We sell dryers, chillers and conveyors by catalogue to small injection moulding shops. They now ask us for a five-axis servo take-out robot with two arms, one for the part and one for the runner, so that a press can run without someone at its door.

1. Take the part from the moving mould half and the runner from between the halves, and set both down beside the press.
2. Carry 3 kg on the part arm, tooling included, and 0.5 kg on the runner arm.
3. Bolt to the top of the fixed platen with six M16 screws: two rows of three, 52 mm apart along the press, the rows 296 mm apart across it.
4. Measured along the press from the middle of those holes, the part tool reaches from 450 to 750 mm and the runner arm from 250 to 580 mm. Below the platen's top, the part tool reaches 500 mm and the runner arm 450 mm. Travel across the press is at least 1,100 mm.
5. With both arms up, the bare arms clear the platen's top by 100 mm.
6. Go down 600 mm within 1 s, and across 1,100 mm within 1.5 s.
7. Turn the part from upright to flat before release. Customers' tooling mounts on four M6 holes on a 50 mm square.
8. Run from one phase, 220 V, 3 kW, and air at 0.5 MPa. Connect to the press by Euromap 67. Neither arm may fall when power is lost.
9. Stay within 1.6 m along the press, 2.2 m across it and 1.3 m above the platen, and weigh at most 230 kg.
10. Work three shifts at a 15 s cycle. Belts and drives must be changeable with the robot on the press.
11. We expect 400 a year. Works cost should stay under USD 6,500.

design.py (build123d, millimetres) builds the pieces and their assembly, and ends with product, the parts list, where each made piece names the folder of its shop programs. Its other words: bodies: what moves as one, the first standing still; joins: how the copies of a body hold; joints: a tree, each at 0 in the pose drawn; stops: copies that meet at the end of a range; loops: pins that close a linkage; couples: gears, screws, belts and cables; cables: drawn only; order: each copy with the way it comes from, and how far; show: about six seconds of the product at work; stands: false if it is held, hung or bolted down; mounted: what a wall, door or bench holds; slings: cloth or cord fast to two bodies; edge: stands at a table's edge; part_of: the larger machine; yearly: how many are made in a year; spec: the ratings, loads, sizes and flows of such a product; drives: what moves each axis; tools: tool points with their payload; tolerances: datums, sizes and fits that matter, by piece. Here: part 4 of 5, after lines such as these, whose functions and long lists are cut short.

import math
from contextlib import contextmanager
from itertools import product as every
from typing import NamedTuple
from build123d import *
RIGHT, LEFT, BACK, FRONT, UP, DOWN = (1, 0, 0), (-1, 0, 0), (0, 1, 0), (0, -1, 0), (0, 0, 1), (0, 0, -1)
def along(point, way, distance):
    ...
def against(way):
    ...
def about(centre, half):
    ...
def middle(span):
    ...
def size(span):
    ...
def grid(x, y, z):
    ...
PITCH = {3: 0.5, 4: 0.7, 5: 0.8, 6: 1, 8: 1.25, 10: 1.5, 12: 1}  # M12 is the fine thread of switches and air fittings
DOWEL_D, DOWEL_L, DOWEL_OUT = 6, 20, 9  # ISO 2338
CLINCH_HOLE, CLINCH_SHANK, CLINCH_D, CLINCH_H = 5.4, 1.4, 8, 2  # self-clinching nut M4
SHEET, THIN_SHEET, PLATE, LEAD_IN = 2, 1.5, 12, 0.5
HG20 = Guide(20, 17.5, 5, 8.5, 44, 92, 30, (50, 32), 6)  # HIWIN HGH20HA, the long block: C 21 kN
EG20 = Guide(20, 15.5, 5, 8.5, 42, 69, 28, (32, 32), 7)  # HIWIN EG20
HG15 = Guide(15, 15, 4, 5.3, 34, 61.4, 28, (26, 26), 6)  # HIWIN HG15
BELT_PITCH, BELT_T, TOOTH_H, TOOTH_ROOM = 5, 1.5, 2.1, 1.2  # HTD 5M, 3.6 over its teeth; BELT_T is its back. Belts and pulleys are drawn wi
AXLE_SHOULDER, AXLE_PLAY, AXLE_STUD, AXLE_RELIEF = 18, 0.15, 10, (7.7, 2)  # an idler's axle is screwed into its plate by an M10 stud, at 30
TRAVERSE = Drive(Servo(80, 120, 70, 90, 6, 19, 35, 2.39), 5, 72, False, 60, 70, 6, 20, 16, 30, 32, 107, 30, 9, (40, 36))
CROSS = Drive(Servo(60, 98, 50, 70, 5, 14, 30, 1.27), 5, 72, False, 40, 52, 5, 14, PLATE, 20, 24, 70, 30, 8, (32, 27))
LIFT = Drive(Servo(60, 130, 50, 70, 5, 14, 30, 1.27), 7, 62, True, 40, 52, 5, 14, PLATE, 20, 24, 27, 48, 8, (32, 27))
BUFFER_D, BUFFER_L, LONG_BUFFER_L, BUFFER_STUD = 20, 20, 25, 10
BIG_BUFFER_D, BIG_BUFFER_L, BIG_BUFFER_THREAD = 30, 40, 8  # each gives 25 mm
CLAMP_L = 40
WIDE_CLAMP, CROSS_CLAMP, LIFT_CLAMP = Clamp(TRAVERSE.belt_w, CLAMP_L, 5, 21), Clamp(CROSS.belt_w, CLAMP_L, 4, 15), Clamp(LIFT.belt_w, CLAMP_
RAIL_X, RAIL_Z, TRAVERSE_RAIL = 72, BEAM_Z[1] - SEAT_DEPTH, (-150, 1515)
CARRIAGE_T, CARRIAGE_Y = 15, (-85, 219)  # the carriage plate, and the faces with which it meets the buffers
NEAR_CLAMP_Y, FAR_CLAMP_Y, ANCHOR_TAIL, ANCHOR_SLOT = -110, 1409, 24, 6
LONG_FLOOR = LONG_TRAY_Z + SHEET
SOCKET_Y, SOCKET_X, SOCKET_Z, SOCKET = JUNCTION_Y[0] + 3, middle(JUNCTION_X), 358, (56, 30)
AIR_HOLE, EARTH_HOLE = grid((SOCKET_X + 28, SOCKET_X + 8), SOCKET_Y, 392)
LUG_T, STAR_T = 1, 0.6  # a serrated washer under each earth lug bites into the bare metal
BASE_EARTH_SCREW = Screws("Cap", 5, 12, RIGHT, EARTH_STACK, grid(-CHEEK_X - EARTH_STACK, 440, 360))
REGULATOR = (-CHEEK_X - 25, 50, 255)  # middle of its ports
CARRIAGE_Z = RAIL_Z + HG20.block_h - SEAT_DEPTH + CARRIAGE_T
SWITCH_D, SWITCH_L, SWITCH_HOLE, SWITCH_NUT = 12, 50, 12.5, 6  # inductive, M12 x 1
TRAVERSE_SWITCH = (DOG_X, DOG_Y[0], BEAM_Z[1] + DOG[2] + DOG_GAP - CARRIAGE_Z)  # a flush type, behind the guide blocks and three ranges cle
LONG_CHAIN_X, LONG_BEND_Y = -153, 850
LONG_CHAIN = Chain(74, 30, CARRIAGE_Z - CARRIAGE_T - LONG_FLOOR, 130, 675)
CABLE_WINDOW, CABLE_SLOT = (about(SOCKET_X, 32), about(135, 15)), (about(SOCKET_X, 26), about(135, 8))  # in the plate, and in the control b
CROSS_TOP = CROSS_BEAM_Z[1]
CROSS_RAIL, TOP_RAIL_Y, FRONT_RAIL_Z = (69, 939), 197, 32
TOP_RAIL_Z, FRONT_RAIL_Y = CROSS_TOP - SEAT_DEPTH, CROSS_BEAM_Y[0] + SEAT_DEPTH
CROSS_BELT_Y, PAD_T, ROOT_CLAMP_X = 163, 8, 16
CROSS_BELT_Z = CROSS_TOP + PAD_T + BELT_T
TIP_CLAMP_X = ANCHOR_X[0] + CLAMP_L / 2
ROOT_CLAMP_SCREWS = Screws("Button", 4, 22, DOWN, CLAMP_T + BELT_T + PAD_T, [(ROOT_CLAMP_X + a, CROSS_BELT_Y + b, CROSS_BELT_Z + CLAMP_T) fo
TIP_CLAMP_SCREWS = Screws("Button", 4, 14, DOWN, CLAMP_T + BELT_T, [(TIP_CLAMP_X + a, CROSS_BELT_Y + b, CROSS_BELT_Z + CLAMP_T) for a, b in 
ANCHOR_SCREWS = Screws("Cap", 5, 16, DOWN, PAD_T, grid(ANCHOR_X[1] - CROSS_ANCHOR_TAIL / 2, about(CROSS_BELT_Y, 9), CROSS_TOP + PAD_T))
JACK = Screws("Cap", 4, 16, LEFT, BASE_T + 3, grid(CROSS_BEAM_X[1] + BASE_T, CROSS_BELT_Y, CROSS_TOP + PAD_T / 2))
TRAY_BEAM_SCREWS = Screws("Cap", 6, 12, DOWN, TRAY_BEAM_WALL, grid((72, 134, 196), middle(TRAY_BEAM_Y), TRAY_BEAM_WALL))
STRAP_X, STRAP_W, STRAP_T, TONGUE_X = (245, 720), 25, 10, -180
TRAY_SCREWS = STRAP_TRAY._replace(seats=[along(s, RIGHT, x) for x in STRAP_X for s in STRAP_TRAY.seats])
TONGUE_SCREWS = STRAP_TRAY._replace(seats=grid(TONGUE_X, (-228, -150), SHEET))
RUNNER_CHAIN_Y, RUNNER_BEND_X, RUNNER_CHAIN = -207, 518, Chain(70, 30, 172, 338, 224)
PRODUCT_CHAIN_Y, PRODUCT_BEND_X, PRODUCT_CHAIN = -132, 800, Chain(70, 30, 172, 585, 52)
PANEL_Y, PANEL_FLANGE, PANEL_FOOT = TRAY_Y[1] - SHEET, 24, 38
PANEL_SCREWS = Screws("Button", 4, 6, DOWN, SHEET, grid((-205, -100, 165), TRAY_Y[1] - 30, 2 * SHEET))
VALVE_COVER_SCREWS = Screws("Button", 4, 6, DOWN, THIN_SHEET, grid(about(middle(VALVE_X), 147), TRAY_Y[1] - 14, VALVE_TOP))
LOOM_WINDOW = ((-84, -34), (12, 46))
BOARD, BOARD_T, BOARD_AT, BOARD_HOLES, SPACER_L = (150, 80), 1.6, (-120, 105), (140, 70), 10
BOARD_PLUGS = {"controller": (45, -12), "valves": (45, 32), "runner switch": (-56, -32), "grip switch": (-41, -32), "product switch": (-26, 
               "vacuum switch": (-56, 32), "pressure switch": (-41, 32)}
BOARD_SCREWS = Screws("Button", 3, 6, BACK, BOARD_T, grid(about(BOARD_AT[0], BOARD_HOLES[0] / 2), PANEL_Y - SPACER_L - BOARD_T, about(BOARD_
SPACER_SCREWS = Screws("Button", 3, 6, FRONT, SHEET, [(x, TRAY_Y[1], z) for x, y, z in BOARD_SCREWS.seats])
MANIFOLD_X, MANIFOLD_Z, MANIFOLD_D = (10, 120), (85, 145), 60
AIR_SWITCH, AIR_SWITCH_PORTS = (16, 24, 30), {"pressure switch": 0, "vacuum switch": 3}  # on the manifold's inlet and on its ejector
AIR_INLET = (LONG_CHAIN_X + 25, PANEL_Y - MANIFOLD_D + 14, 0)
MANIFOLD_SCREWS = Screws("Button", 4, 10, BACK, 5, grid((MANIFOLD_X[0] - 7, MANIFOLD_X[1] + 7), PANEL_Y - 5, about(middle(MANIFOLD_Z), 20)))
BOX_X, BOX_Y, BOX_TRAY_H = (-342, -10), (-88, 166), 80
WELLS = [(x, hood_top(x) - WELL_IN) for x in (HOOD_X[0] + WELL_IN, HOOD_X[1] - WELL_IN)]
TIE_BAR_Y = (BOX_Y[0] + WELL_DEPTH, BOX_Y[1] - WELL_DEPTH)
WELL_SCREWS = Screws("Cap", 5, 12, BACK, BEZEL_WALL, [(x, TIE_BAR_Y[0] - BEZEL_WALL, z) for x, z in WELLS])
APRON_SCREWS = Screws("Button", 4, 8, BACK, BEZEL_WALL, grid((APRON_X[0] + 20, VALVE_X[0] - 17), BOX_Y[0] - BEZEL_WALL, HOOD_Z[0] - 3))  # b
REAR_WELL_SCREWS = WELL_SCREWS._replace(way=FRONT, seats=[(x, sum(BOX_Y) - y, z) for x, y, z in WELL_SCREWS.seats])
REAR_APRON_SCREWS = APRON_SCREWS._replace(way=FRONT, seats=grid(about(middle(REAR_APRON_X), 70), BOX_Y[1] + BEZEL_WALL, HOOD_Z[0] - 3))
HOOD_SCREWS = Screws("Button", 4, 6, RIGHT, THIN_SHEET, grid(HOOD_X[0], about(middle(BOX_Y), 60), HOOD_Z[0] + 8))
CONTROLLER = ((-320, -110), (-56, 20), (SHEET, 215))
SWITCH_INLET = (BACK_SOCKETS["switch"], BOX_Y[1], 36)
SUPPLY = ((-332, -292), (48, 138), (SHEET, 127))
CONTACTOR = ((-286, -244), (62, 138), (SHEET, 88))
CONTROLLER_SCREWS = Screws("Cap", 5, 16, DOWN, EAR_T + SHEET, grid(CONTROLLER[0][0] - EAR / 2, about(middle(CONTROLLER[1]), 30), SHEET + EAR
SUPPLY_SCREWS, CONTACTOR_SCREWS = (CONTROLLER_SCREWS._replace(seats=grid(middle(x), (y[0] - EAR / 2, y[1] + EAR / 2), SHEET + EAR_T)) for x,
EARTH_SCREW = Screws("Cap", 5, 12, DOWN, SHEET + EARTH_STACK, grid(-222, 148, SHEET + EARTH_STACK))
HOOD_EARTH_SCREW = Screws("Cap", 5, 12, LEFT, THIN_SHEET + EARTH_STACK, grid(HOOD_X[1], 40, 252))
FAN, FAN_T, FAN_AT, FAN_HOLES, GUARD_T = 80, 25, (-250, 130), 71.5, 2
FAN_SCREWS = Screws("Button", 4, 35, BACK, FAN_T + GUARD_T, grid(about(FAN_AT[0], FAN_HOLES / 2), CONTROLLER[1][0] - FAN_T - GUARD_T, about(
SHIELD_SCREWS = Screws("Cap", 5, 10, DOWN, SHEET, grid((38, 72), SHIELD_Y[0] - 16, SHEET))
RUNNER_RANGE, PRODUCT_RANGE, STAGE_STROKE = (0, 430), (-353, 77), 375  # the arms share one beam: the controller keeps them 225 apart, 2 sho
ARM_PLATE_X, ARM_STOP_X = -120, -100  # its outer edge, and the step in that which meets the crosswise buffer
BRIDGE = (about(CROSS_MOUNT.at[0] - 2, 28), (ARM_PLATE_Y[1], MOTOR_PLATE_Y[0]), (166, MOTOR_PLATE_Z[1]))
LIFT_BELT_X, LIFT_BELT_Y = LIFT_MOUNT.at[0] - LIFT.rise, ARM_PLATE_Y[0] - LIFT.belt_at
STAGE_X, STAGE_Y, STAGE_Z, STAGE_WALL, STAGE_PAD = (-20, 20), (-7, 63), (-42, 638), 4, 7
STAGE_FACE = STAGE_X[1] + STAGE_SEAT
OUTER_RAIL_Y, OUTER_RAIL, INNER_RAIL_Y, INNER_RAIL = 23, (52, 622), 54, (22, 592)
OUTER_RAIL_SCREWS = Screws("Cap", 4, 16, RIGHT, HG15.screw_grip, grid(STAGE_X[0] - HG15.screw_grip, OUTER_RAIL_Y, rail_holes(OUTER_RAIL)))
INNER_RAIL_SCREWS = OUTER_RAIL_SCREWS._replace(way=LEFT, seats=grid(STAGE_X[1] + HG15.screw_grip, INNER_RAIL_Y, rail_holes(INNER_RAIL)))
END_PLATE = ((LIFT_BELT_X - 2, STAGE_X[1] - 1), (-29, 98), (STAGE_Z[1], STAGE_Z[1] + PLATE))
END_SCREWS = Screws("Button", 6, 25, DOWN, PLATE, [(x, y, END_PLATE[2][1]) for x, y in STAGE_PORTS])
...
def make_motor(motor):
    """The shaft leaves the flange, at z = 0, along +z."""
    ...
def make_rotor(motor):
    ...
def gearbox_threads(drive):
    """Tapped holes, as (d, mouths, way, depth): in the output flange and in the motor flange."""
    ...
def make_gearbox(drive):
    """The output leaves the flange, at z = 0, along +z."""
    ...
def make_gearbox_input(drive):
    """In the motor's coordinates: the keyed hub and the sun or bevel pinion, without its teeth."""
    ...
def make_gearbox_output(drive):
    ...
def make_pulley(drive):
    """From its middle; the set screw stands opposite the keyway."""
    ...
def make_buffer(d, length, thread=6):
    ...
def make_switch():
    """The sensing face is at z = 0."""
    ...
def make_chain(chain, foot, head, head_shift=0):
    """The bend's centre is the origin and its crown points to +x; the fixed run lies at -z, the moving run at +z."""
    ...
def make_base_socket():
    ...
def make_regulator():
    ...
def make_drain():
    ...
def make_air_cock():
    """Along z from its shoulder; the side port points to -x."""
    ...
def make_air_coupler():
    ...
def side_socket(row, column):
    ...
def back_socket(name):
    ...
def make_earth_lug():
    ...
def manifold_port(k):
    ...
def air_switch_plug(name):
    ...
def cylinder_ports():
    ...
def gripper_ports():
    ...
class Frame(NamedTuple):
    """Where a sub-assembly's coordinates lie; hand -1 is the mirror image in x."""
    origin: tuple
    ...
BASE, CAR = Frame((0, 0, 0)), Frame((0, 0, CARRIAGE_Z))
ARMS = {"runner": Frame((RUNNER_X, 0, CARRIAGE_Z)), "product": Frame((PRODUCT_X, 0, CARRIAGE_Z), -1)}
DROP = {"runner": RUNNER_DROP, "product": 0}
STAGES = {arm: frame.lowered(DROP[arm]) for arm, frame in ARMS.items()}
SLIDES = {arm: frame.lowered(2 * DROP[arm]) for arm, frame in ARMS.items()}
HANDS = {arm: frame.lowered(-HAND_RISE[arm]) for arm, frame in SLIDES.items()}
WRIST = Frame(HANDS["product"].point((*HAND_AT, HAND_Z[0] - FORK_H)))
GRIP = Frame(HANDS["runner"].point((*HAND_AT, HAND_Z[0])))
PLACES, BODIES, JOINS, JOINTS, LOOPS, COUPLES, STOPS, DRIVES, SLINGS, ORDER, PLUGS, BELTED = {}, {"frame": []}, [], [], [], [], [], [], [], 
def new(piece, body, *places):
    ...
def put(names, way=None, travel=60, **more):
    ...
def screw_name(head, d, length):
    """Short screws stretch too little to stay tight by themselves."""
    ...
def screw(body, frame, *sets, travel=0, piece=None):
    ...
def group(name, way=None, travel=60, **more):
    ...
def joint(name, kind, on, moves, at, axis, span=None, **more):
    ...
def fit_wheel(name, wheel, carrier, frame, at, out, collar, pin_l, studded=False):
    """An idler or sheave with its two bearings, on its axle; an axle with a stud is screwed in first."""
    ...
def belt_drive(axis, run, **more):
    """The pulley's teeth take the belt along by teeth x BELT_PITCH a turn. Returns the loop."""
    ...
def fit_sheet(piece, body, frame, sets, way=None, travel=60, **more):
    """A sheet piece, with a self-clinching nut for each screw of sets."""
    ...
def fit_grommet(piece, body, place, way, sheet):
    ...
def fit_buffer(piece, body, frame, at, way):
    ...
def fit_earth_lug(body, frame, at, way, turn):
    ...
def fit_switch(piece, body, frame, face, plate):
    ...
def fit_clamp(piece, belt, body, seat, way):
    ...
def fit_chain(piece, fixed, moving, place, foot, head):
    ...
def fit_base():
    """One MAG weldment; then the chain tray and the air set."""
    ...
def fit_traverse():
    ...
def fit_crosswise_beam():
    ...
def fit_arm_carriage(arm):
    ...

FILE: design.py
def fit_crosswise_belt():
    put(new("Crosswise belt pad", "carriage", CAR.seat((ROOT_CLAMP_X, CROSS_BELT_Y, CROSS_TOP), UP, RIGHT)), UP)
    put(new("Crosswise belt anchor", "carriage", CAR.place), UP)
    screw("carriage", CAR, ANCHOR_SCREWS, JACK)
    belt = new("Crosswise belt", "carriage", CAR.seat((middle(CROSS_BELT), CROSS_BELT_Y, CROSS_BELT_Z), UP, RIGHT))
    put(belt + belt_drive("runner crosswise", *belt) + belt_drive("product crosswise", *belt), in_place="threaded")
    for x in (ROOT_CLAMP_X, TIP_CLAMP_X):
        fit_clamp("Belt clamp", belt[0], "carriage", CAR.seat((x, CROSS_BELT_Y, CROSS_BELT_Z), UP, RIGHT), UP)
    screw("carriage", CAR, ROOT_CLAMP_SCREWS, TIP_CLAMP_SCREWS)


def fit_wrist(slide):
    pivot, crank = (CYLINDER_PIVOT[0], 0, CYLINDER_PIVOT[1]), (-CRANK, 0, -CRANK)
    stroke_way = tuple(Vector(along(crank, pivot, -1)).normalized())
    barrel = Plane(origin=WRIST.point(pivot), z_dir=stroke_way, x_dir=Vector(BACK).cross(Vector(stroke_way))).location

    def pin(piece, body, at, grip):
        put(new(piece, body, WRIST.seat(along(at, FRONT, grip / 2), BACK)), FRONT, grip + 10)
        put(new("Clip 8", body, WRIST.seat(along(at, BACK, grip / 2 + 0.33), BACK, UP)), DOWN, 20)
    with group("wrist", DOWN, 60):
        put(new("Wrist fork", slide, WRIST.place))
        with group("upright stop", RIGHT, 25):
            bolt = put(new("Stop bolt", slide, WRIST.seat(*UPRIGHT_STOP.seats, RIGHT, UP)))
            put(new("Stop nut", slide, WRIST.seat(*mouths(UPRIGHT_STOP), RIGHT, UP)), LEFT, 20)
        with group("knuckle", DOWN, 70):
            knuckle = put(new("Knuckle", "wrist", WRIST.place))
            JOINS.append([*put(new("Wrist bush", "wrist", WRIST.seat((0, -KNUCKLE_W / 2, 0), BACK)), FRONT, 25), *knuckle, "press"])
            JOINS.append([*put(new("Crank bush", "wrist", WRIST.seat(along(crank, FRONT, CRANK_BUSH_L / 2), BACK)), FRONT, 25), *knuckle, "press"])
            plate = put(new("Tool plate", "wrist", WRIST.place), RIGHT)
            screw("wrist", WRIST, TOOL_SCREWS)
        with group("wrist cylinder", LEFT, 60):
            cylinder = new("Wrist cylinder", "wrist cylinder", barrel) + new("Wrist rod", "wrist rod", barrel)
            put(cylinder + new("Wrist switch", "wrist cylinder", *[barrel * Pos(0, 0, z) for z in REED_Z]))
            put(new("Rod nut", "wrist rod", barrel * Pos(0, 0, CYLINDER_REACH - CLEVIS_L - ROD_NUT_H)), stroke_way, 30)
            put(new("Clevis", "wrist rod", barrel * Pos(0, 0, CYLINDER_REACH)), stroke_way, 30)
        pin("Clevis pin", "wrist rod", crank, CLEVIS_W)
        pin("Wrist pin", slide, (0, 0, 0), FORK_W)
        pin("Wrist pin", slide, pivot, FORK_W)
        put(new("Vacuum coupler", slide, WRIST.seat(VACUUM_PORT, BACK, UP)), BACK, 10)
    LOOPS.append({"between": ["wrist rod", "wrist"], "at": list(WRIST.point(crank)), "axis": list(BACK)})
    joint("wrist", "hinge", slide, "wrist", WRIST.origin, BACK, (0, 90))
    joint("wrist cylinder", "hinge", slide, "wrist cylinder", WRIST.point(pivot), BACK, (-10, 10))
    joint("wrist rod", "slide", "wrist cylinder", "wrist rod", WRIST.point(pivot), stroke_way, (-CYLINDER_OUT, 0))
    STOPS.append({"joint": "wrist", "at": 0, "between": plate + bolt})
    DRIVES.append({"joint": "wrist", "by": cylinder, "rated": 6.2, "peak": 6.9, "speed": 180})  # at its weakest, pulling: 346 N at 0.5 MPa on a 20 mm arm. Upright it pushes with 10 N m
    PLUGS["wrist"] = [tuple((barrel * Pos(*p)).position) for p in cylinder_ports()]
    PLUGS["wrist switches"] = [tuple((barrel * Pos(0, CYLINDER_D / 2 + out, z)).position) for out, z in ((REED[1], REED_Z[0]), (REED[1] / 2, REED_Z[0] + REED[2] / 2), (REED[1] / 2, REED_Z[1] - REED[2] / 2))]


def fit_gripper(slide):
    sides = {"grip": GRIP.place, "grip mate": GRIP.place * Rot(0, 0, 180)}
    with group("gripper", DOWN, 60):
        case, jaw, pinion, _ = put(new("Gripper", slide, GRIP.place) + new("Gripper jaw", "grip", sides["grip"]) + new("Gripper pinion", "grip pinion", GRIP.place) + new("Grip switch", slide, GRIP.place))
        mate, = put(new("Gripper jaw", "grip mate", sides["grip mate"]), FRONT, 40)
        for (body, place), way in zip(sides.items(), (BACK, FRONT)):
            put(new("Finger", body, place), way, 30)
            put(new(screw_name(*FINGER_SCREWS[:3]), body, *[place * Plane(origin=p, z_dir=BACK).location for p in FINGER_SCREWS.seats]), way, 20)
            joint(body, "slide", slide, body, GRIP.point((0, 0, 6 - GRIPPER[2])), against(way), (0, GRIP_STROKE))
    joint("grip pinion", "hinge", slide, "grip pinion", GRIP.point((0, 0, 11 - GRIPPER[2])), UP)
    COUPLES.append({"follows": "grip pinion", "drive": "grip", "ratio": -math.degrees(1 / PINION_R), "between": [pinion, jaw], "unit": True})
    COUPLES.append({"follows": "grip mate", "drive": "grip pinion", "ratio": -math.radians(PINION_R), "between": [mate, pinion], "unit": True})
    DRIVES.append({"joint": "grip", "by": [case, jaw], "rated": 84, "peak": 100, "speed": 50})  # 42 N at each jaw, at 0.5 MPa


def fit_arm(arm):
    frame, one, two, hand, name = ARMS[arm], STAGES[arm], SLIDES[arm], HANDS[arm], arm.capitalize()
    carriage, stage, slide = arm + " carriage", arm + " first stage", arm + " second stage"
    inward, outward = frame.way(RIGHT), frame.way(LEFT)
    upside_down = Pos(0, 0, sum(STAGE_Z)) * Rot(0, 180, 0)
    with group(arm + " arm", path=[[0, -36, 0], [130 * frame.hand, 0, 0], [0, 0, 800]]):
        put(new(name + " first stage", stage, one.place))
        put(new("Arm rail", stage, one.seat((STAGE_X[0], OUTER_RAIL_Y, middle(OUTER_RAIL)), LEFT, UP)), outward)
        put(new("Arm rail", stage, one.seat((STAGE_X[1], INNER_RAIL_Y, middle(INNER_RAIL)), RIGHT, UP)), inward)
        screw(stage, one, OUTER_RAIL_SCREWS, INNER_RAIL_SCREWS)
        for z in OUTER_BLOCK_Z:
            put(new("Guide block 15", carriage, frame.seat((STAGE_X[0], OUTER_RAIL_Y, z), LEFT, UP)), UP, STAGE_Z[1] + 60 - z)
        put(new("Rail oiler", carriage, frame.seat((STAGE_X[0], OUTER_RAIL_Y, OUTER_BLOCK_Z[1] + HG15.block_l / 2), LEFT, UP)), UP, 460)
        for z in INNER_BLOCK_Z:
            put(new("Guide block 15", slide, two.seat((STAGE_X[1], INNER_RAIL_Y, z), RIGHT, UP)), UP, STAGE_Z[1] + 60 - z)
        put(new("Sheave nut", stage, one.turned("x", SHEAVE_NUT[0])), DOWN)
        for z, end in zip(SHEAVE_Z, ("lower", "upper")):
            fit_wheel(f"{arm} {end} sheave", "Sheave", stage, one, (STAGE_FACE, INNER_RAIL_Y, z), RIGHT, SHEAVE_COLLAR, SHEAVE_PIN_L)  # it idles under the belt
        screw(stage, one, UPPER_SHEAVE_SCREW, LOWER_SHEAVE_SCREW)
        belt = put(new("Doubling belt", stage, one.turned("x", DOUBLING_X)), in_place="wound")  # laid over the sheaves with the lower one slackened
        put(new("End plate", stage, one.turned("z", END_PLATE[2])), UP)
        put(new("End plate", stage, one.place * upside_down * Frame((0, 0, 0), -one.hand).turned("z", END_PLATE[2])), DOWN)
        screw(stage, one, END_SCREWS, at_foot(END_SCREWS), SHEAVE_JACK)
        put(new("Belt post", stage, one.turned("y", BELT_POST[1]), one.place * Pos(0, 0, BELT_TAKE_UP) * upside_down * Frame((0, 0, 0), -one.hand).turned("y", BELT_POST[1])), BACK)
        screw(stage, one, BELT_POST_SCREWS, at_foot(BELT_POST_SCREWS))
        screw(stage, one, at_foot(LOCK_SCREW), piece="Belt post set screw")
        lift_belt = put(new("Lift belt", stage, one.seat((LIFT_BELT_X, LIFT_BELT_Y, middle(LIFT_BELT)), RIGHT, UP)), outward)
        fit_clamp("Lift belt clamp", lift_belt[0], stage, one.seat((LIFT_BELT_X - BELT_T, LIFT_BELT_Y, LIFT_BELT[0] + LIFT_CLAMP.length / 2), LEFT, UP), outward)
        screw(stage, one, at_foot(LIFT_CLAMP_SCREWS, BELT_TAKE_UP))
        fit_buffer("Long buffer", stage, one, TOP_BUFFER, DOWN)
        put(new("Lift stop", stage, one.place), FRONT)
        screw(stage, one, LIFT_STOP_SCREWS)
        fit_buffer("Buffer", stage, one, LIFT_STOP_BUFFER, UP)
        put(new("Stop post", stage, one.seat(STOP_POST, UP, RIGHT)), UP, BUFFER_STUD + 2)
        put(new("Strand block", slide, two.turned("z", STRAND_BLOCK[2])), inward)
        put(new(name + " second stage", slide, two.place), inward)
        screw(slide, two, INNER_BLOCK_SCREWS)
        screw(slide, two, STRAND_BLOCK_SCREWS)
        moving_jaw = put(new("Strand jaw", slide, two.place * Pos(0, REAR_STRAND, middle(STRAND_BLOCK[2])) * Rot(0, 90 - 90 * two.hand, 0)), BACK, 30)
        screw(slide, two, BLOCK_JAW_SCREWS)
        put(new("Stage cap", slide, two.turned("x", SLIDE_X)), UP)
        screw(slide, two, STAGE_CAP_SCREWS)
        put(new("Hand plate", slide, hand.turned("z", HAND_Z)), DOWN)
        screw(slide, hand, HAND_PLATE_SCREWS)
        (fit_wrist if arm == "product" else fit_gripper)(slide)
        screw(slide, hand, HAND_SCREWS)
    screw(carriage, frame, OUTER_BLOCK_SCREWS)
    put(belt_drive(arm + " lift", *lift_belt, ratio=round(frame.hand * math.degrees(1 / LIFT.pitch_r), 4)), in_place="threaded")
    fit_clamp("Lift belt clamp", lift_belt[0], stage, one.seat((LIFT_BELT_X - BELT_T, LIFT_BELT_Y, middle(BELT_POST[2])), LEFT, UP), outward)
    screw(stage, one, LIFT_CLAMP_SCREWS)
    fixed_jaw = put(new("Strand jaw", carriage, frame.place * Pos(0, FRONT_STRAND, POST_JAW_Z) * Rot(0, 90 - 90 * frame.hand, 0)), inward, 80)
    with group(arm + " yoke", FRONT, 80):
        put(new(name + " shelf", carriage, frame.place))
        put(new("Yoke", carriage, frame.turned("y", YOKE[1])) + new("Strand post", carriage, frame.turned("y", STRAND_POST[1])), UP)
        screw(carriage, frame, SHELF_SCREWS, STRAND_POST_SCREWS)
        fit_switch("Proximity switch", carriage, frame, (*ARM_SWITCH, LIFT_STOP[2][1] + SWITCH_GAP), SHELF_Z)
    screw(carriage, frame, YOKE_SCREWS, POST_JAW_SCREWS)
    drop = DROP[arm]
    joint(arm + " lift", "slide", carriage, stage, one.point((STAGE_X[0] - HG15.rail_h, OUTER_RAIL_Y, OUTER_BLOCK_Z[0])), UP, (drop - STAGE_STROKE, drop))
    joint(arm + " telescope", "slide", stage, slide, one.point((STAGE_X[1] + HG15.rail_h, INNER_RAIL_Y, INNER_BLOCK_Z[0])), UP, (drop - STAGE_STROKE, drop))
    COUPLES.append({"follows": arm + " telescope", "drive": arm + " lift", "ratio": 1, "between": moving_jaw + fixed_jaw, "belt": belt[0]})

def fit_boxes():
    """Control box, tray and valve box."""
    box_tray = fit_sheet("Box tray", "carriage", CAR, (APRON_SCREWS, REAR_APRON_SCREWS, HOOD_SCREWS), path=[[0, 0, 1], [-330, 0, 0]])
    fit_grommet("Floor grommet", "carriage", CAR.place, UP, box_tray)
    fit_grommet("Grommet", "carriage", CAR.seat(along(SWITCH_INLET, FRONT, SHEET), BACK), BACK, box_tray)
    for piece, screws in (("Power supply", SUPPLY_SCREWS), ("Contactor", CONTACTOR_SCREWS), ("Controller", CONTROLLER_SCREWS)):
        put(new(piece, "carriage", CAR.place), UP, 240)
        screw("carriage", CAR, screws, travel=240)
    fit_earth_lug("carriage", CAR, (*EARTH_SCREW.seats[0][:2], SHEET), UP, RIGHT)
    screw("carriage", CAR, EARTH_SCREW, piece="Earth screw")
    put(new("Fan", "carriage", CAR.place), UP, 160)
    put(new("Fan guard", "carriage", CAR.place), FRONT)
    screw("carriage", CAR, FAN_SCREWS)
    with group("hood", UP, 300):
        put(new("Hood", "carriage", CAR.place))
        screw("carriage", CAR, HOOD_EARTH_SCREW, piece="Earth screw")
        fit_earth_lug("carriage", CAR, along(*HOOD_EARTH_SCREW.seats, LEFT, THIN_SHEET), LEFT, DOWN)
        put(new("Earth nut", "carriage", CAR.seat(*mouths(HOOD_EARTH_SCREW), LEFT, DOWN)), LEFT, 20)
    screw("carriage", CAR, HOOD_SCREWS)
    with group("rear bezel", BACK, 280):
        put(new("Rear bezel", "carriage", CAR.place))
        put(new("Tie bar", "carriage", *[CAR.seat((x, TIE_BAR_Y[0], z), BACK) for x, z in WELLS]), FRONT)
        screw("carriage", CAR, REAR_WELL_SCREWS)
    put(new("Front bezel", "carriage", CAR.place), FRONT)
    screw("carriage", CAR, REAR_APRON_SCREWS, WELL_SCREWS, APRON_SCREWS)
    put(new("Drive shield", "carriage", CAR.place), UP, 320)
    screw("carriage", CAR, SHIELD_SCREWS)
    with group("tray beam", FRONT, 220):
        beam = put(new("Tray beam", "carriage", CAR.place))
        JOINS.extend([strap, *beam, "weld"] for strap in put(new("Tray strap", "carriage", *[CAR.place * Pos(x, 0, 0) for x in STRAP_X]), DOWN))
    screw("carriage", CAR, TRAY_BEAM_SCREWS)
    tray = fit_sheet("Crosswise tray", "carriage", CAR, (PANEL_SCREWS, RUNNER_CHAIN_FOOT, PRODUCT_CHAIN_FOOT), FRONT, 200)
    screw("carriage", CAR, TRAY_SCREWS, TONGUE_SCREWS)
    fit_grommet("Grommet", "carriage", CAR.seat(AIR_INLET, UP), UP, tray)
    with group("valve panel", UP, 320):
        fit_sheet("Valve panel", "carriage", CAR, (VALVE_COVER_SCREWS, MANIFOLD_SCREWS))
        screw("carriage", CAR, SPACER_SCREWS)
        put(new("Board spacer", "carriage", *[CAR.seat((x, PANEL_Y, z), FRONT) for x, y, z in BOARD_SCREWS.seats]), FRONT, 30)
        put(new("IO board", "carriage", CAR.seat((BOARD_AT[0], PANEL_Y - SPACER_L, BOARD_AT[1]), FRONT, RIGHT)), FRONT)
        screw("carriage", CAR, BOARD_SCREWS)
        put(new("Valve manifold", "carriage", CAR.place) + [new(name.capitalize(), "carriage", CAR.place * Pos(*air_switch_plug(name)))[0] for name in AIR_SWITCH_PORTS], FRONT, 80)
        screw("carriage", CAR, MANIFOLD_SCREWS)
    screw("carriage", CAR, PANEL_SCREWS)
    fit_grommet("Loom grommet", "carriage", CAR.place, FRONT, box_tray)


def fit_chains():
    runner, producer = ARMS["runner"], ARMS["product"]
    for arm, screws, *ends in (("runner", RUNNER_POST_SCREWS, RUNNER_LOOP_FOOT, RUNNER_CHAIN_HEAD), ("product", PRODUCT_POST_SCREWS, PRODUCT_LOOP_FOOT, PRODUCT_CHAIN_HEAD)):
        fit_sheet(arm.capitalize() + " chain post", arm + " carriage", ARMS[arm], ends, UP, 200)
        screw(arm + " carriage", ARMS[arm], screws)
    put(new("Runner hanger", "runner second stage", SLIDES["runner"].place), FRONT)
    fit_sheet("Product hanger", "product second stage", SLIDES["product"], [PRODUCT_LOOP_HEAD], LEFT)
    screw("product second stage", SLIDES["product"], HANGER_SCREWS)
    level = SHEET + RUNNER_CHAIN.across / 2
    fit_chain("Product chain", "carriage", "product carriage", CAR.seat((PRODUCT_BEND_X, PRODUCT_CHAIN_Y, level), UP, RIGHT), (CAR, PRODUCT_CHAIN_FOOT), (producer, PRODUCT_CHAIN_HEAD))
    fit_chain("Runner chain", "carriage", "runner carriage", CAR.seat((RUNNER_BEND_X, RUNNER_CHAIN_Y, level), UP, RIGHT), (CAR, RUNNER_CHAIN_FOOT), (runner, RUNNER_CHAIN_HEAD))
    fit_chain("Runner lift chain", "runner carriage", "runner second stage", runner.seat((middle(RUNNER_LOOP_X), middle(RUNNER_LOOP_Y), RUNNER_LOOP_Z), BACK, UP), (runner, RUNNER_LOOP_FOOT), (SLIDES["runner"], RUNNER_LOOP_HEAD))
    fit_chain("Product lift chain", "product carriage", "product second stage", producer.seat((middle(PRODUCT_LOOP_X), middle(PRODUCT_LOOP_Y), PRODUCT_LOOP_Z), BACK, UP), (producer, PRODUCT_LOOP_FOOT), (SLIDES["product"], PRODUCT_LOOP_HEAD))
    with group("valve cover", UP, 320):
        JOINS.append([*put(new("Valve cover", "carriage", CAR.place)), *put(new("Valve cover end", "carriage", CAR.place), LEFT), "weld"])
    screw("carriage", CAR, VALVE_COVER_SCREWS)


TRAVERSE_BELT = (NEAR_CLAMP_Y - CLAMP_L / 2, FAR_CLAMP_Y + CLAMP_L / 2)
CROSS_BELT = (ROOT_CLAMP_X - CLAMP_L / 2, TIP_CLAMP_X + CLAMP_L / 2)
fit_base()
fit_traverse()
fit_crosswise_beam()
for side in ARMS:
    fit_arm_carriage(side)
fit_crosswise_belt()
for side, travel, more in (("runner", RUNNER_RANGE, {"after": {"product crosswise": PRODUCT_RANGE[1]}}), ("product", PRODUCT_RANGE, {})):  # the runner arm needs the product arm out of its way
    joint(side + " crosswise", "slide", "carriage", side + " carriage", ARMS[side].point((0, FRONT_RAIL_Y - EG20.rail_h, FRONT_RAIL_Z)), RIGHT, travel, **more)
    fit_arm(side)
fit_boxes()
fit_chains()


# ================================================================ cables and air tubes
# Supply rails
#   220 V AC, 14 A: base socket, mains cable 3 x 2.5 mm2, breaker and safety contactor, controller; a tap ahead of the contactor's poles feeds the power supply.
#     Base, hood, and box tray with carriage plate each have an earth screw of their own, on masked metal under a serrated washer; each motor cable has an earth core.
#     The pendant's stop button acts on the controller's safety relay: the drives brake to a halt, and after 0.3 s safe torque off follows and the contactor's coil is cut.
#     Without power, each axis' dynamic brake shorts its motor's windings, and the lift motors' brakes fall in.
#   24 V DC, 5 A: power supply, controller logic, contactor coil (0.2 A, from the safety relay), two brakes (0.3 A each), fan (0.1 A), IO board (0.6 A, fused at 1 A).
#   Air, 0.5 MPa: cock, filter regulator, 8 mm tube, manifold; its valves feed the wrist cylinder, the gripper and the vacuum ejector through 4 mm tubes.
# Drivers and inputs
#   Traverse motor (4.2 A, 12.6 A peak): controller axis 1, 4 x 1 mm2. Its encoder and the traverse switch: the controller's back sockets.
#   Crosswise and lift motors (2.8 A, 8.4 A peak): controller axes 2 to 5, 4 x 0.75 mm2; each lift cable has two more cores from the controller's brake output.
#   Encoders: one shielded cable each, from the controller's side sockets. Fan: the controller's fan output.
#   IO board inputs: two arm-up switches, vacuum (part taken), grip (sprue taken), wrist upright, wrist tipped, air pressure. The two wrist switches share a three-core lead.
#     The mould may close only with both arms up and part and sprue taken; the product arm goes into it only with the wrist upright and the air on.
#   Valves: IO board outputs. Interlock (Euromap 67) and pendant: base socket to the controller's back sockets.
MAINS, SIGNAL, POWER, ENCODER, LEAD, AIR_MAIN, TUBE = 10, 8, 7, 6, 4, 8, 4
SHEATH, BLUE_TUBE, EARTH = "#8e9094 plastic", "#5b7fae plastic", "#9fb52a plastic"
LOOM_Z = (SHEET + 17, SHEET + 34)
CABLES = []


def cable(d, finish, *stretches):
    """Each stretch is a list of (body, corner); corners are rounded to 3.3 diameters, or to the radius given as a third item."""
    stops = [stop for stretch in stretches for stop in stretch]
    points = [Vector(stop[1]) for stop in stops]
    ways = [(b - a).normalized() for a, b in zip(points, points[1:])]
    through = [(stops[0][0], points[0], ways[0])]
    for (body, _, *radius), point, before, after in zip(stops[1:], points[1:], ways, ways[1:]):
        reach = (radius or [3.3 * d])[0] * math.tan(math.radians(before.get_angle(after)) / 2)
        for place, way in ((point - before * reach, before), (point + after * reach, after)):
            if (place - through[-1][1]).length > 1:
                through.append((body, place, way))
    through.append((stops[-1][0], points[-1], ways[-1]))
    CABLES.append({"d": d, "finish": finish, "through": [[body, [round(v, 1) for v in place], [round(v, 3) for v in way]] for body, place, way in through]})


def on(body, frame, *corners):
    return [(body, frame.point(corner)) for corner in corners]


def on_carriage(*corners):
    return on("carriage", CAR, *corners)


def chain_bend(body, frame, chain, centre, crown, start):
    """Round the middle of a chain's bend, from the run that lies toward start."""
    radius = (chain.across - chain.thick) / 2
    return [(body, frame.point(along(along(centre, crown, radius), start, side)), radius) for side in (radius, -radius)]


def traverse_lane(x):
    low, high, mouth = LONG_FLOOR + LONG_CHAIN.thick / 2, -CARRIAGE_T - LONG_CHAIN.thick / 2, LONG_BEND_Y - LONG_CHAIN.fixed
    return (on("frame", BASE, (x, mouth - 40, low)) + chain_bend("frame", BASE, LONG_CHAIN, (x, LONG_BEND_Y, LONG_FLOOR + LONG_CHAIN.across / 2), BACK, DOWN)
            + on_carriage((x, LONG_BEND_Y - LONG_CHAIN.moving, high)))


def wire_base():
    high, riser, socket_back = -CARRIAGE_T - LONG_CHAIN.thick / 2, middle(CABLE_WINDOW[1]), SOCKET_Y + 22
    terminal_x, terminal_z = middle(CONTACTOR[0]), CONTACTOR[2][1]

    def from_socket(x):
        return on("frame", BASE, (x, socket_back, SOCKET_Z), (x, socket_back + 30, SOCKET_Z)) + traverse_lane(x) + on_carriage((x, riser, high))
    x = SOCKET_X - 17
    cable(MAINS, "black rubber", from_socket(x), on_carriage((x, riser, 150), (terminal_x, riser - 8, 150), (terminal_x, riser - 8, terminal_z)))
    for name in ("interlock", "pendant"):
        x, y, z = back_socket(name)
        cable(SIGNAL, "black rubber", from_socket(x), on_carriage((x, riser, z), (x, y, z)))
    (x, y, z), (hole_x, hole_y, hole_z) = along(*mouths(BASE_EARTH_SCREW), LEFT, STAR_T + 2.5), EARTH_HOLE
    cable(LEAD, EARTH, on("frame", BASE, (x, y + 18, z), (x, y + 34, z), (hole_x, y + 46, z), (hole_x, y + 76, hole_z), (hole_x, hole_y + 17, hole_z), (hole_x, hole_y + 17, SOCKET_Z + SOCKET[1] / 2)))
    x, y, z = REGULATOR
    port = manifold_port(0)
    cable(AIR_MAIN, BLUE_TUBE, on("frame", BASE, (x, y - 34, z), (x, y - 62, z), (x, y - 62, 345), (x, 200, 345), (AIR_HOLE[0], 480, AIR_HOLE[2]), (AIR_HOLE[0], 590, AIR_HOLE[2])), traverse_lane(AIR_INLET[0]),
          on_carriage((*AIR_INLET[:2], high), (*AIR_INLET[:2], 49), (*port[:2], 49), port))


def wire_box():
    def down_to(d, name, y, z):
        x, start, level = back_socket(name)
        cable(d, "black rubber", on_carriage((x, start, level), (x, y, level), (x, y, z)))
    down_to(MAINS, "mains", CONTACTOR[1][0] + 14, CONTACTOR[2][1])
    down_to(LEAD, "coil", CONTACTOR[1][0] + 14, CONTACTOR[2][1])
    down_to(ENCODER, "24 V", SUPPLY[1][0] + 16, SUPPLY[2][1])
    for d, name, (x, y, z) in zip((POWER, ENCODER), ("motor", "encoder"), PLUGS["traverse"]):
        down_to(d, name, y, z - CARRIAGE_Z)
    tap, y, top = CONTACTOR[0][0] + 12, middle(CONTACTOR[1]), SUPPLY[2][1]
    cable(ENCODER, "black rubber", on_carriage((tap, y, CONTACTOR[2][1]), (tap, y, top + 24), (SUPPLY[0][0] + 14, y, top + 24), (SUPPLY[0][0] + 14, y, top)))
    x, y, z = EARTH_SCREW.seats[0]
    cable(LEAD, EARTH, on_carriage((x, y - 18, z + 1.5), (x, y - 44, z + 1.5), (x, y - 60, 24), (CONTACTOR[0][1], y - 60, 24)))
    (x, y, z), terminal = along(*HOOD_EARTH_SCREW.seats, LEFT, THIN_SHEET + STAR_T + 2.5), (CONTACTOR[0][1] - 8, middle(CONTACTOR[1]) + 6)
    cable(LEAD, EARTH, on_carriage((x, y + 18, z), (x, terminal[1], z), (*terminal, z), (*terminal, CONTACTOR[2][1])))
    x, y, z = FAN_AT[0] + FAN / 2, CONTROLLER[1][0], FAN_AT[1] + 24
    cable(3, "black rubber", on_carriage((x, y - 14, z), (x + 16, y - 14, z), (x + 16, y, z)))
    x, y, z = back_socket("switch")
    (switch_x, switch_y, top), level, inside = along(TRAVERSE_SWITCH, UP, SWITCH_L), SWITCH_INLET[2], BOX_Y[1] - 18
    cable(LEAD, "black rubber", on_carriage((switch_x, switch_y, top), (switch_x, switch_y, level), (x, switch_y, level), (x, inside, level), (x, inside, z), (x, y, z)))
    (x, y, z), lane = board_plug("controller"), PANEL_Y - 37
    cable(SIGNAL, SHEATH, loom(0, 1), [(*stop, 3.1 * SIGNAL) for stop in on_carriage((x, lane, LOOM_Z[1]), (x, lane, z), (x, y, z))])
    for k, name in enumerate(AIR_SWITCH_PORTS):
        (x, y, z), plug = board_plug(name), air_switch_plug(name)
        cable(LEAD, SHEATH, on_carriage((x, y, z), (x, plug[1] - 16 - 8 * k, z), along(plug, FRONT, 16 + 8 * k), plug))
    x, y, z = board_plug("valves")
    cable(ENCODER, SHEATH, on_carriage((x, y, z), (x, lane, z), (manifold_port(0)[0] - 8, lane, z)))


def board_plug(name):
    return BOARD_AT[0] + BOARD_PLUGS[name][0], PANEL_Y - SPACER_L - BOARD_T, BOARD_AT[1] + BOARD_PLUGS[name][1]


def loom_x(row):
    return CONTROLLER[0][1] + 35 + 8 * row


def loom(row, column):
    """From one of the controller's side sockets down to the window into the valve box."""
    x, y, z = side_socket(row, column)
    return on_carriage((x, y, z), (loom_x(row), y, z), (loom_x(row), y, LOOM_Z[column]))


def wire_arm(arm):
    runner, frame, body, slide = arm == "runner", ARMS[arm], arm + " carriage", arm + " second stage"
    chain, centre, bend_x = (RUNNER_CHAIN, RUNNER_CHAIN_Y, RUNNER_BEND_X) if runner else (PRODUCT_CHAIN, PRODUCT_CHAIN_Y, PRODUCT_BEND_X)
    loop, loop_y, loop_z = (RUNNER_LOOP, RUNNER_LOOP_Y, RUNNER_LOOP_Z) if runner else (PRODUCT_LOOP, PRODUCT_LOOP_Y, PRODUCT_LOOP_Z)
    low, high, side = SHEET + chain.thick / 2, CHAIN_TOP - chain.thick / 2, -frame.hand

    def lane(y):
        return on_carriage((bend_x - chain.fixed - 26, y, low)) + chain_bend("carriage" if runner else body, CAR, chain, (bend_x, y, SHEET + chain.across / 2), RIGHT, DOWN)
    for k, (d, plug) in enumerate(zip((ENCODER, POWER) * 2, PLUGS[arm + " lift"][::-1] + PLUGS[arm + " crosswise"][::-1])):
        y, column, row = centre + side * (27 - 9 * k), int(runner), 1 + k if runner else 3 - k
        first_y, plug = y if runner else y - 18, frame.way(along(plug, frame.origin, -1))
        start = loom(row, column) + on_carriage((loom_x(row), first_y, LOOM_Z[column]), (40, first_y, LOOM_Z[column])) + lane(y)
        u, turn_y, level = (22 if runner else 37) + 8 * k, -78 + 8 * k, SHELF_Z[0] - 12 if runner else SHELF_Z[1] + 12
        across = [(u, y, high), (u, y, level), (u, turn_y, level)] if runner else [(u, y, high), (u, turn_y + 16, level)]
        beside, height = SIDE_PLATE[0][0] - 20 + 8 * (k % 2), level + 8 * (k // 2)
        if k < 2:
            over, behind = BRIDGE[2][1] + 12, plug[1] + 33 - 8 * k
            end = [(beside, 80, height), (beside, 80, over), (beside, behind, over), (plug[0], behind, over), (plug[0], behind, plug[2]), plug]
        else:
            outside = ARM_PLATE_X - 40 + 8 * (k % 2)
            end = [(beside, 30, height), (outside, 86, plug[2] if runner else plug[2] + 25)]
            end += [(outside, plug[1], plug[2]), plug] if runner else [(outside, plug[1], plug[2] + 25), (*plug[:2], plug[2] + 25), plug]
        cable(d, SHEATH, start, on(body, frame, *across, (beside, across[-1][1], height), *end))
    (x, board_y, z), y, top = board_plug(arm + " switch"), centre - side * 8, LIFT_STOP[2][1] + SWITCH_GAP + SWITCH_L
    first_y, u = min(y, PANEL_Y - MANIFOLD_D - 10), ARM_SWITCH[0] if runner else 76
    cable(LEAD, SHEATH, on_carriage((x, board_y, z), (x, first_y, z), (-40, first_y, z), (40, first_y, 28)), lane(y),
          on(body, frame, (u, y, high), *([] if runner else [(u, -70, high)]), (*ARM_SWITCH, high), (*ARM_SWITCH, top)))
    tubes, pitch = (2, TUBE + 1) if runner else (3, TUBE + 0.2)
    for k in range(tubes + 1):  # the hand's air tubes, and beside them the lead of its switches
        y, u = centre - side * (14 + pitch * k), TUBE_X + 1.5 + (TUBE + 0.2) * (k - tubes / 2)
        up_y, down_y = loop_y[0] + loop.thick / 2, loop_y[1] - loop.thick / 2
        rise = [(u, y, high), (u, y + 24, POST_SLOT_Z[0]), (u, up_y, POST_SLOT_Z[0])] if runner else [(u, y, high), (u, up_y, CHAIN_FOOT_Z[arm] + 30)]
        if k < tubes:
            port = manifold_port(k + (1 if runner else 3))
            start = on_carriage(port, (*port[:2], 40 + 7 * k))
        else:
            x, board_y, z = board_plug("grip switch" if runner else "wrist switches")
            first_y = y if runner else PANEL_Y - MANIFOLD_D - 4
            start = on_carriage((x, board_y, z), (x, first_y, z), (-40, first_y, z), (40, first_y, 28))
        if runner and k < tubes:
            x, port_y, z = gripper_ports()[1 - k]
            end = on(slide, GRIP, (x + 23 + 3 * k, port_y, z), (x, port_y, z))
        elif runner:
            x, switch_y, z = GRIP_SWITCH[0][1], middle(GRIP_SWITCH[1]), GRIP_SWITCH[2][1] - 4
            end = on(slide, GRIP, (x + 20, switch_y, z), (x, switch_y, z))
        elif k:
            plug = (*PLUGS["wrist"][::-1], PLUGS["wrist switches"][0])[k - 1]
            end = [("wrist cylinder", along(plug, BACK, (30, 28, 24)[k - 1])), ("wrist cylinder", plug)]
        else:
            end = on(slide, WRIST, along(along(VACUUM_PORT, BACK, 9), UP, 44), along(along(VACUUM_PORT, BACK, 9), UP, 14))
        cable(TUBE if k < tubes else LEAD, BLUE_TUBE if k < tubes else SHEATH, start, lane(y), on(body, frame, *rise), chain_bend(arm + " first stage", frame, loop, (u, middle(loop_y), loop_z), UP, FRONT),
              [(*stop, 12) for stop in on(slide, SLIDES[arm], (u, down_y, TUBE_Z), (u, TUBE_Y, TUBE_Z)) + on(slide, HANDS[arm], (u, TUBE_Y, HAND_Z[0] - 8))], end)
    if not runner:
        cable(3, SHEATH, [("wrist cylinder", plug) for plug in PLUGS["wrist switches"][1:]])


wire_base()
wire_box()
for side in ARMS:
    wire_arm(side)


# ================================================================ list of pieces
WHITE, SILVER, GREY, DARK = "#f4f1f0 paint", "aluminium", "#a8a6a8 paint", "#3a3838 paint"
STEEL, SHEET_STEEL, ALLOY, PROFILE, TURNING_STEEL = "mild steel S235", "steel DC01", "aluminium 6061-T6", "aluminium 6063-T6", "free-cutting steel 11SMnPb30"
MADE = {
    (STEEL, WHITE): ["Base foot", "Left cheek", "Right cheek", "Base web", "Cheek tie", "Traverse beam", "Tray arm", "Carriage plate", "Crosswise beam", "Beam end plate", "Beam root plate", "Tray beam", "Tray strap"],
    (SHEET_STEEL, WHITE): ["Traverse tray", "Junction cover", "Socket plate", "Crosswise tray", "Valve panel", "Valve cover", "Valve cover end", "Box tray", "Partition", "Hood", "Drive shield",
                           "Runner chain post", "Product chain post", "Runner hanger", "Product hanger"],
    ("ABS", "#f4f1f0 plastic"): ["Beam cap"],
    ("ABS V0", "#f4f1f0 plastic"): ["Front bezel", "Rear bezel"],
    (ALLOY, SILVER): ["Traverse belt pad", "Traverse belt anchor", "End post", "Near post", "Buffer post", "Traverse motor plate", "Crosswise belt pad", "Crosswise belt anchor", "Wide idler", "Idler", "Sheave", "Deck",
                      "Crosswise motor plate", "Bridge", "Side plate", "Yoke", "Strand post", "Strand jaw", "Strand block", "Hand plate", "Tool plate"],
    (ALLOY, WHITE): ["Runner shelf", "Product shelf"],
    (ALLOY, DARK): ["Arm plate", "End plate", "Stage cap", "Belt post", "Wrist fork", "Knuckle"],
    (PROFILE, WHITE): ["Runner first stage", "Product first stage", "Runner second stage", "Product second stage"],
    (STEEL, "zinc steel"): ["Switch dog", "Striker lug", "Lift stop", "Sheave nut", "Finger"],
    (TURNING_STEEL, "zinc steel"): ["Tie bar", "Striker"],
    ("steel C45", "blackened steel"): ["Wide idler axle", "Idler axle", "Sheave axle", "Wrist pin", "Clevis pin"],
    ("FR4", "green"): ["IO board"],
}


def threads(*sets, male=False, pitch=None):
    """sets: (d, mouths, way, depth)."""
    return [{"male": male, "d": d, "pitch": pitch or PITCH[d], "from": list(p), "to": list(along(p, way, depth))} for d, points, way, depth in sets for p in points]


def bought(name, material, finish, grams=None, **more):
    return {"bought": name, "material": material, "finish": finish, **({"grams": grams} if grams else {}), **more}


def drive_pieces(kind, drive, motor, gearbox, grams):
    gearbox += f", {drive.ratio}:1, with extended output shaft"
    return {kind + " motor": bought(motor, "aluminium", "#26262a paint", grams[0]), kind + " rotor": bought(motor, "steel", "steel", grams[1]),
            kind + " gearbox": bought(gearbox, "aluminium", SILVER, grams[2], threads=threads(*gearbox_threads(drive))),
            kind + " gearbox input": bought(gearbox, "steel", "steel"), kind + " gearbox output": bought(gearbox, "steel", "steel")}


def belt(kind, width):
    return bought(f"{kind} timing belt HTD 5M, {width} wide, polyurethane with high-flex steel cords", "TPU", "#f1eeea plastic")


def pulley(drive):
    return bought(f"flanged timing pulley HTD 5M, {drive.teeth} teeth, bore {drive.shaft} with keyway", "aluminium", SILVER, threads=threads((5, [(-drive.pulley_r, 0, 0)], RIGHT, drive.pulley_r - drive.shaft / 2)))


def energy_chain(chain):
    return bought(f"enclosed energy chain {chain.thick} x {chain.width}, bend radius {(chain.across - chain.thick) / 2:.0f}, with strain-relief end links", "PA6", "#4f4f52 plastic", flexible=True)


LONG_GUIDE_20, GUIDE_20, GUIDE_15 = (f"linear guide HIWIN {series}, rail and blocks" for series in ("HG20", "EG20", "HG15"))
RAIL_STEEL, CLEVIS = "#77705f paint", "rod clevis ISO 8140 M10 x 1.25"
CYLINDER = f"round air cylinder, {CYLINDER_BORE} bore x {CYLINDER_STROKE} stroke, cushioned, with push-in flow controls and two reed switches 24 V"
GRIPPER_UNIT = "parallel gripper air cylinder, 20 bore, jaws timed by rack and pinion, with position switch 24 V"
MANIFOLD = "air manifold with four solenoid valves 24 V 2.5 W, a vacuum ejector, a vacuum switch and a pressure switch"
STUD, ORIGIN = threads((6, [(0, 0, 0)], DOWN, BUFFER_STUD), male=True), [(0, 0, 0)]
PIECES = {
    **{name: {"folder": name.lower().replace(" ", "_"), "material": material, "finish": finish} for (material, finish), names in MADE.items() for name in names},
    **{name: {"bought": ("ISO4762 " if name.startswith("Cap") else "ISO7380 ") + name.split()[2], "finish": "zinc steel"} for name in PLACES if " screw M" in name},
    **drive_pieces("Traverse", TRAVERSE, "AC servo motor 80 frame, 220 V 750 W, 2.39 N m, 3000 rpm, absolute encoder", "planetary gearbox 80 frame", (2000, 700, 1800)),
    **drive_pieces("Crosswise", CROSS, "AC servo motor 60 frame, 220 V 400 W, 1.27 N m, 3000 rpm, absolute encoder", "planetary gearbox 60 frame", (950, 350, 700)),
    **drive_pieces("Lift", LIFT, "AC servo motor 60 frame, 220 V 400 W, 1.27 N m, 3000 rpm, absolute encoder, 24 V brake 1.5 N m", "right-angle bevel gearbox 60 frame", (1300, 450, 1100)),
    "Traverse rail": bought(LONG_GUIDE_20, "bearing steel 100Cr6", RAIL_STEEL),
    "Long guide block 20": bought(LONG_GUIDE_20, "bearing steel 100Cr6", "steel", 390, threads=threads((HG20.screw, *block_threads(HG20)))),
    "Crosswise rail": bought(GUIDE_20, "bearing steel 100Cr6", RAIL_STEEL),
    "Guide block 20": bought(GUIDE_20, "bearing steel 100Cr6", "steel", 240, threads=threads((EG20.screw, *block_threads(EG20)))),
    "Arm rail": bought(GUIDE_15, "bearing steel 100Cr6", "#a89c88 paint"),
    "Guide block 15": bought(GUIDE_15, "bearing steel 100Cr6", "steel", 180, threads=threads((HG15.screw, *block_threads(HG15)))),
    "Rail oiler": bought(GUIDE_15, "PA6", "#8c8a24 plastic"),
    **{name: belt("open", TRAVERSE.belt_w) for name in ("Traverse belt", "Traverse belt loop")},
    **{name: belt("open", CROSS.belt_w) for name in ("Crosswise belt", "Crosswise belt loop", "Lift belt", "Lift belt loop")},
    "Doubling belt": belt("welded endless 1475", DOUBLING_W),
    "Wide pulley": pulley(TRAVERSE),
    "Pulley": pulley(LIFT),
    "Wide belt clamp": bought("plain back plate of a belt clamp, for a belt 30 wide", "aluminium", GREY),
    "Belt clamp": bought("plain back plate of a belt clamp, for a belt 20 wide", "aluminium", GREY),
    "Lift belt clamp": bought("toothed clamp plate HTD 5M, for a belt 20 wide, 40 long", "aluminium", DARK),
    "Pulley set screw": {"bought": "ISO4026 M5x8"},
    "Belt post set screw": {"bought": "ISO4026 M5x16"},
    "Clinch nut": bought("self-clinching nut M4, knurled, for sheet from 1.4", "steel", "zinc steel", threads=threads((4, [(0, 0, -CLINCH_SHANK)], UP, CLINCH_SHANK + CLINCH_H))),
    "Earth screw": {"bought": "ISO4762 M5x12", "finish": "zinc steel"},
    "Star washer": bought("serrated lock washer DIN 6798 A for M5", "spring steel", "zinc steel"),
    "Earth nut": {"bought": "ISO4032 M5"},
    "Stop bolt": {"bought": f"ISO4017 M5x{UPRIGHT_STOP.length}"},
    "Stop nut": {"bought": "ISO4035 M5"},
    "Rod nut": {"bought": "ISO4035 M10x1.25", "finish": "blackened steel"},
    "Stop post": bought(f"steel hexagon spacer {STOP_POST_H} long, with M6 stud", "steel", "zinc steel", threads=STUD),
    "Dowel": {"bought": f"ISO2338 {DOWEL_D}x{DOWEL_L}"},
    "Washer": bought("large washer ISO 7093 for M6", "steel", "zinc steel"),
    "Switch nut": {"bought": "ISO4035 M12x1"},
    "Clip 8": {"bought": "DIN6799 8"},
    "Bearing inner ring": {"bought": "BEARING 6902"},
    "Bearing outer ring": {"bought": "BEARING 6902"},
    "Wrist bush": bought("plain bush 10 x 12 x 20", "sintered bronze", "bronze"),
    "Crank bush": bought("plain bush 10 x 12 x 8", "sintered bronze", "bronze"),
    "Buffer": bought("polyurethane buffer 20 x 20 with M6 stud", "TPU", "#d9782a plastic", threads=STUD),
    "Long buffer": bought("polyurethane buffer 20 x 25 with M6 stud", "TPU", "#d9782a plastic", threads=STUD),
    "Traverse buffer": bought("polyurethane buffer 30 x 40 with M8 stud", "TPU", "#d9782a plastic", threads=threads((BIG_BUFFER_THREAD, ORIGIN, DOWN, BUFFER_STUD), male=True)),
    "Arm bumper": bought("polyurethane buffer 25 x 45 with M6 stud", "TPU", "#c8761e plastic", threads=STUD),
    "Proximity switch": bought("inductive proximity switch M12 x 1, 24 V, 8 mm, non-flush", "brass", "#9a9a30 plastic", 30, threads=threads((SWITCH_D, ORIGIN, UP, SWITCH_L), male=True)),
    "Traverse switch": bought("inductive proximity switch M12 x 1, 24 V, 4 mm, flush", "brass", "#9a9a30 plastic", 30, threads=threads((SWITCH_D, ORIGIN, UP, SWITCH_L), male=True)),
    "Traverse chain": energy_chain(LONG_CHAIN),
    "Runner chain": energy_chain(RUNNER_CHAIN),
    "Product chain": energy_chain(PRODUCT_CHAIN),
    "Runner lift chain": energy_chain(RUNNER_LOOP),
    "Product lift chain": energy_chain(PRODUCT_LOOP),
    "Base socket": bought("heavy-duty modular connector, panel socket, 250 V 16 A and signal contacts", "aluminium", GREY, 180),
    "Filter regulator": bought("air filter regulator, 1 MPa, with bracket", "aluminium", "#8f928f paint", 320, threads=threads((12, [along(REGULATOR, BACK, 20)], FRONT, 9), (8, [along(REGULATOR, DOWN, 78)], UP, 7))),
    "Drain": bought("drain cock for the filter bowl", "PA6", "black plastic", threads=threads((8, ORIGIN, UP, 6), male=True)),
    "Air cock": bought("air shut-off cock, angle pattern", "brass", "#e39a48 paint", 90, threads=threads((12, ORIGIN, DOWN, 8), male=True) + threads((12, [(-11, 0, 20)], RIGHT, 9))),
    "Air coupler": bought("push-in air coupler for 8 mm tube", "PA6", "black plastic", threads=threads((12, ORIGIN, DOWN, 8), male=True)),
    "Controller": bought("five-axis servo drive and robot controller, 220 V 3 kVA, with safety relay, safe torque off and dynamic brakes", "aluminium", GREY, 4500, threads=threads((4, mouths(FAN_SCREWS), BACK, 10))),
    "Power supply": bought("power supply 220 V to 24 V 5 A, fused", "aluminium", SILVER, 600),
    "Contactor": bought("safety contactor with 16 A circuit breaker, 24 V coil", "PA6", "light grey plastic", 450),
    "Fan": bought("fan 80 x 25, 24 V 2 W", "PBT-GF30", "black plastic", 80),
    "Fan guard": bought("finger guard for an 80 fan", "PA6", "black plastic"),
    "Valve manifold": bought(MANIFOLD, "aluminium", SILVER, 900),
    **{name.capitalize(): bought(MANIFOLD, "PBT-GF30", "black plastic", 20) for name in AIR_SWITCH_PORTS},
    "Board spacer": bought("hexagon spacer M3 x 10, threaded through", "brass", "brass", threads=threads((3, ORIGIN, UP, SPACER_L))),
    "Wrist cylinder": bought(CYLINDER, "aluminium", "#555555 paint", 260),
    "Wrist switch": bought(CYLINDER, "PA6", "black plastic", 10),
    "Wrist rod": bought(CYLINDER, "steel", "blackened steel", 140, threads=threads((10, [(0, 0, ROD_END)], DOWN, ROD_THREAD), male=True, pitch=ROD_PITCH)),
    "Clevis": bought(CLEVIS, "steel", "blackened steel", threads=threads((10, [(0, 0, -CLEVIS_L)], UP, CLEVIS_L / 2), pitch=ROD_PITCH)),
    "Vacuum coupler": bought("push-in banjo coupler M5, for 4 mm tube", "PA6", "black plastic", threads=threads((5, ORIGIN, DOWN, 5), male=True)),
    "Grommet": bought("cable grommet for a 14 hole in 2 mm sheet", "rubber EPDM", "black rubber"),
    **{name: bought(f"oblong cable grommet for a {size(u)} x {size(v)} window", "rubber EPDM", "black rubber") for name, (u, v) in (("Loom grommet", LOOM_WINDOW), ("Floor grommet", CABLE_SLOT))},
    "Earth lug": bought("crimped ring terminal M5, 2.5 mm2", "copper", "zinc steel"),
    "Gripper": bought(GRIPPER_UNIT, "aluminium", SILVER, 210, threads=threads((5, grid(0, about(0, 11), 0), DOWN, 15))),
    "Grip switch": bought(GRIPPER_UNIT, "PA6", "black plastic", 5),
    "Gripper pinion": bought(GRIPPER_UNIT, "steel", "steel"),
    "Gripper jaw": bought(GRIPPER_UNIT, "steel", "steel", threads=threads((3, mouths(FINGER_SCREWS), FRONT, JAW_LUG[1]))),
}
PIECES["Striker"]["threads"] = threads((6, [(0, 0, -2)], DOWN, BUFFER_STUD - 2), male=True)
for name, drive in (("Wide idler axle", TRAVERSE), ("Idler axle", LIFT)):
    PIECES[name]["threads"] = threads((AXLE_STUD, [(0, 0, -AXLE_RELIEF[1])], DOWN, drive.stud_l - AXLE_RELIEF[1]), male=True)


def dowelled(*sets):
    """sets: (mouths, way). Datums: the first set's joint face, then its first dowel hole."""
    axes = [list(along(p, way, DOWEL_D / 2)) for dowels, way in sets for p in dowels]
    return {"general": "ISO 2768-mK", "datums": [list(along(sets[0][0][0], UP, DOWEL_D)), axes[0]], "features": [{"at": at, "size": "H7", "position": 0.02} for at in axes]}


def copies(piece, shape):
    return [place * shape for place in PLACES[piece]]


if __name__ == "__main__":
    assembly = Compound(children=[
        PLACES["Base foot"][0] * make_base_foot(),  # Base foot-1
        *copies("Base web", make_base_web()),  # Base web
        PLACES["Left cheek"][0] * make_left_cheek(),  # Left cheek-1
        *copies("Cheek tie", make_cheek_tie()),  # Cheek tie
        PLACES["Right cheek"][0] * make_right_cheek(),  # Right cheek-1
        PLACES["Traverse beam"][0] * make_traverse_beam(),  # Traverse beam-1
        *copies("Tray arm", make_tray_arm()),  # Tray arm
        PLACES["Traverse tray"][0] * make_traverse_tray(),  # Traverse tray-1
        *copies("Clinch nut", make_clinch_nut()),  # Clinch nut
        PLACES["Socket plate"][0] * make_socket_plate(),  # Socket plate-1
        *copies("Grommet", make_grommet()),  # Grommet
        *copies("Star washer", make_star_washer()),  # Star washer

        *copies("Earth lug", make_earth_lug()),  # Earth lug
        *copies("Earth screw", make_cap_screw(*EARTH_SCREW[1:3])),  # Earth screw
        PLACES["Base socket"][0] * make_base_socket(),  # Base socket-1
        PLACES["Filter regulator"][0] * make_regulator(),  # Filter regulator-1
        PLACES["Drain"][0] * make_drain(),  # Drain-1
        PLACES["Air cock"][0] * make_air_cock(),  # Air cock-1
        PLACES["Air coupler"][0] * make_air_coupler(),  # Air coupler-1
        *copies("Traverse rail", make_rail(HG20, TRAVERSE_RAIL)),  # Traverse rail
        *copies("Switch dog", make_switch_dog()),  # Switch dog
        *copies("Long guide block 20", make_block(HG20)),  # Long guide block 20
        *copies("Guide block 20", make_block(EG20)),  # Guide block 20
        PLACES["Carriage plate"][0] * make_carriage_plate(),  # Carriage plate-1
        PLACES["Striker lug"][0] * make_striker_lug(),  # Striker lug-1
        PLACES["Traverse motor plate"][0] * make_traverse_motor_plate(),  # Traverse motor plate-1
        PLACES["Traverse gearbox"][0] * make_gearbox(TRAVERSE),  # Traverse gearbox-1
        PLACES["Traverse gearbox input"][0] * make_gearbox_input(TRAVERSE),  # Traverse gearbox input-1
        PLACES["Traverse gearbox output"][0] * make_gearbox_output(TRAVERSE),  # Traverse gearbox output-1
        PLACES["Traverse motor"][0] * make_motor(TRAVERSE.motor),  # Traverse motor-1
        PLACES["Traverse rotor"][0] * make_rotor(TRAVERSE.motor),  # Traverse rotor-1
        PLACES["Wide pulley"][0] * make_pulley(TRAVERSE),  # Wide pulley-1
        *copies("Pulley set screw", make_set_screw(8)),  # Pulley set screw
        *copies("Wide idler", make_wide_idler()),  # Wide idler
        *copies("Bearing outer ring", make_outer_ring()),  # Bearing outer ring
        *copies("Bearing inner ring", make_inner_ring()),  # Bearing inner ring
        *copies("Wide idler axle", make_wide_idler_axle()),  # Wide idler axle
        *copies("Washer", make_washer()),  # Washer
        PLACES["Traverse belt loop"][0] * make_belt_loop(TRAVERSE),  # Traverse belt loop-1
        PLACES["Traverse switch"][0] * make_switch(),  # Traverse switch-1
        *copies("Proximity switch", make_switch()),  # Proximity switch
        *copies("Switch nut", make_nut(SWITCH_D, 18, SWITCH_NUT)),  # Switch nut
        PLACES["Near post"][0] * make_near_post(),  # Near post-1
        *copies("Traverse buffer", make_buffer(BIG_BUFFER_D, BIG_BUFFER_L, BIG_BUFFER_THREAD)),  # Traverse buffer
        *copies("Buffer post", make_buffer_post()),  # Buffer post
        *copies("Buffer", make_buffer(BUFFER_D, BUFFER_L)),  # Buffer
        *copies("Long buffer", make_buffer(BUFFER_D, LONG_BUFFER_L)),  # Long buffer
        PLACES["Traverse belt pad"][0] * make_traverse_belt_pad(),  # Traverse belt pad-1
        PLACES["Traverse belt anchor"][0] * make_traverse_belt_anchor(),  # Traverse belt anchor-1
        PLACES["End post"][0] * make_end_post(),  # End post-1
        PLACES["Traverse belt"][0] * make_belt_run(TRAVERSE.belt_w, size(TRAVERSE_BELT)),  # Traverse belt-1
        *copies("Wide belt clamp", make_belt_clamp(WIDE_CLAMP)),  # Wide belt clamp
        *copies("Beam cap", make_beam_cap()),  # Beam cap
        PLACES["Traverse chain"][0] * make_chain(LONG_CHAIN, LONG_CHAIN_FOOT, LONG_CHAIN_HEAD),  # Traverse chain-1
        PLACES["Junction cover"][0] * make_junction_cover(),  # Junction cover-1
        *copies("Dowel", make_dowel()),  # Dowel
        PLACES["Crosswise beam"][0] * make_crosswise_beam(),  # Crosswise beam-1
        PLACES["Beam end plate"][0] * make_beam_end_plate(),  # Beam end plate-1
        PLACES["Beam root plate"][0] * make_beam_root_plate(),  # Beam root plate-1
        PLACES["Partition"][0] * make_partition(),  # Partition-1
        *copies("Crosswise rail", make_rail(EG20, CROSS_RAIL)),  # Crosswise rail
        *copies("Deck", make_deck()),  # Deck
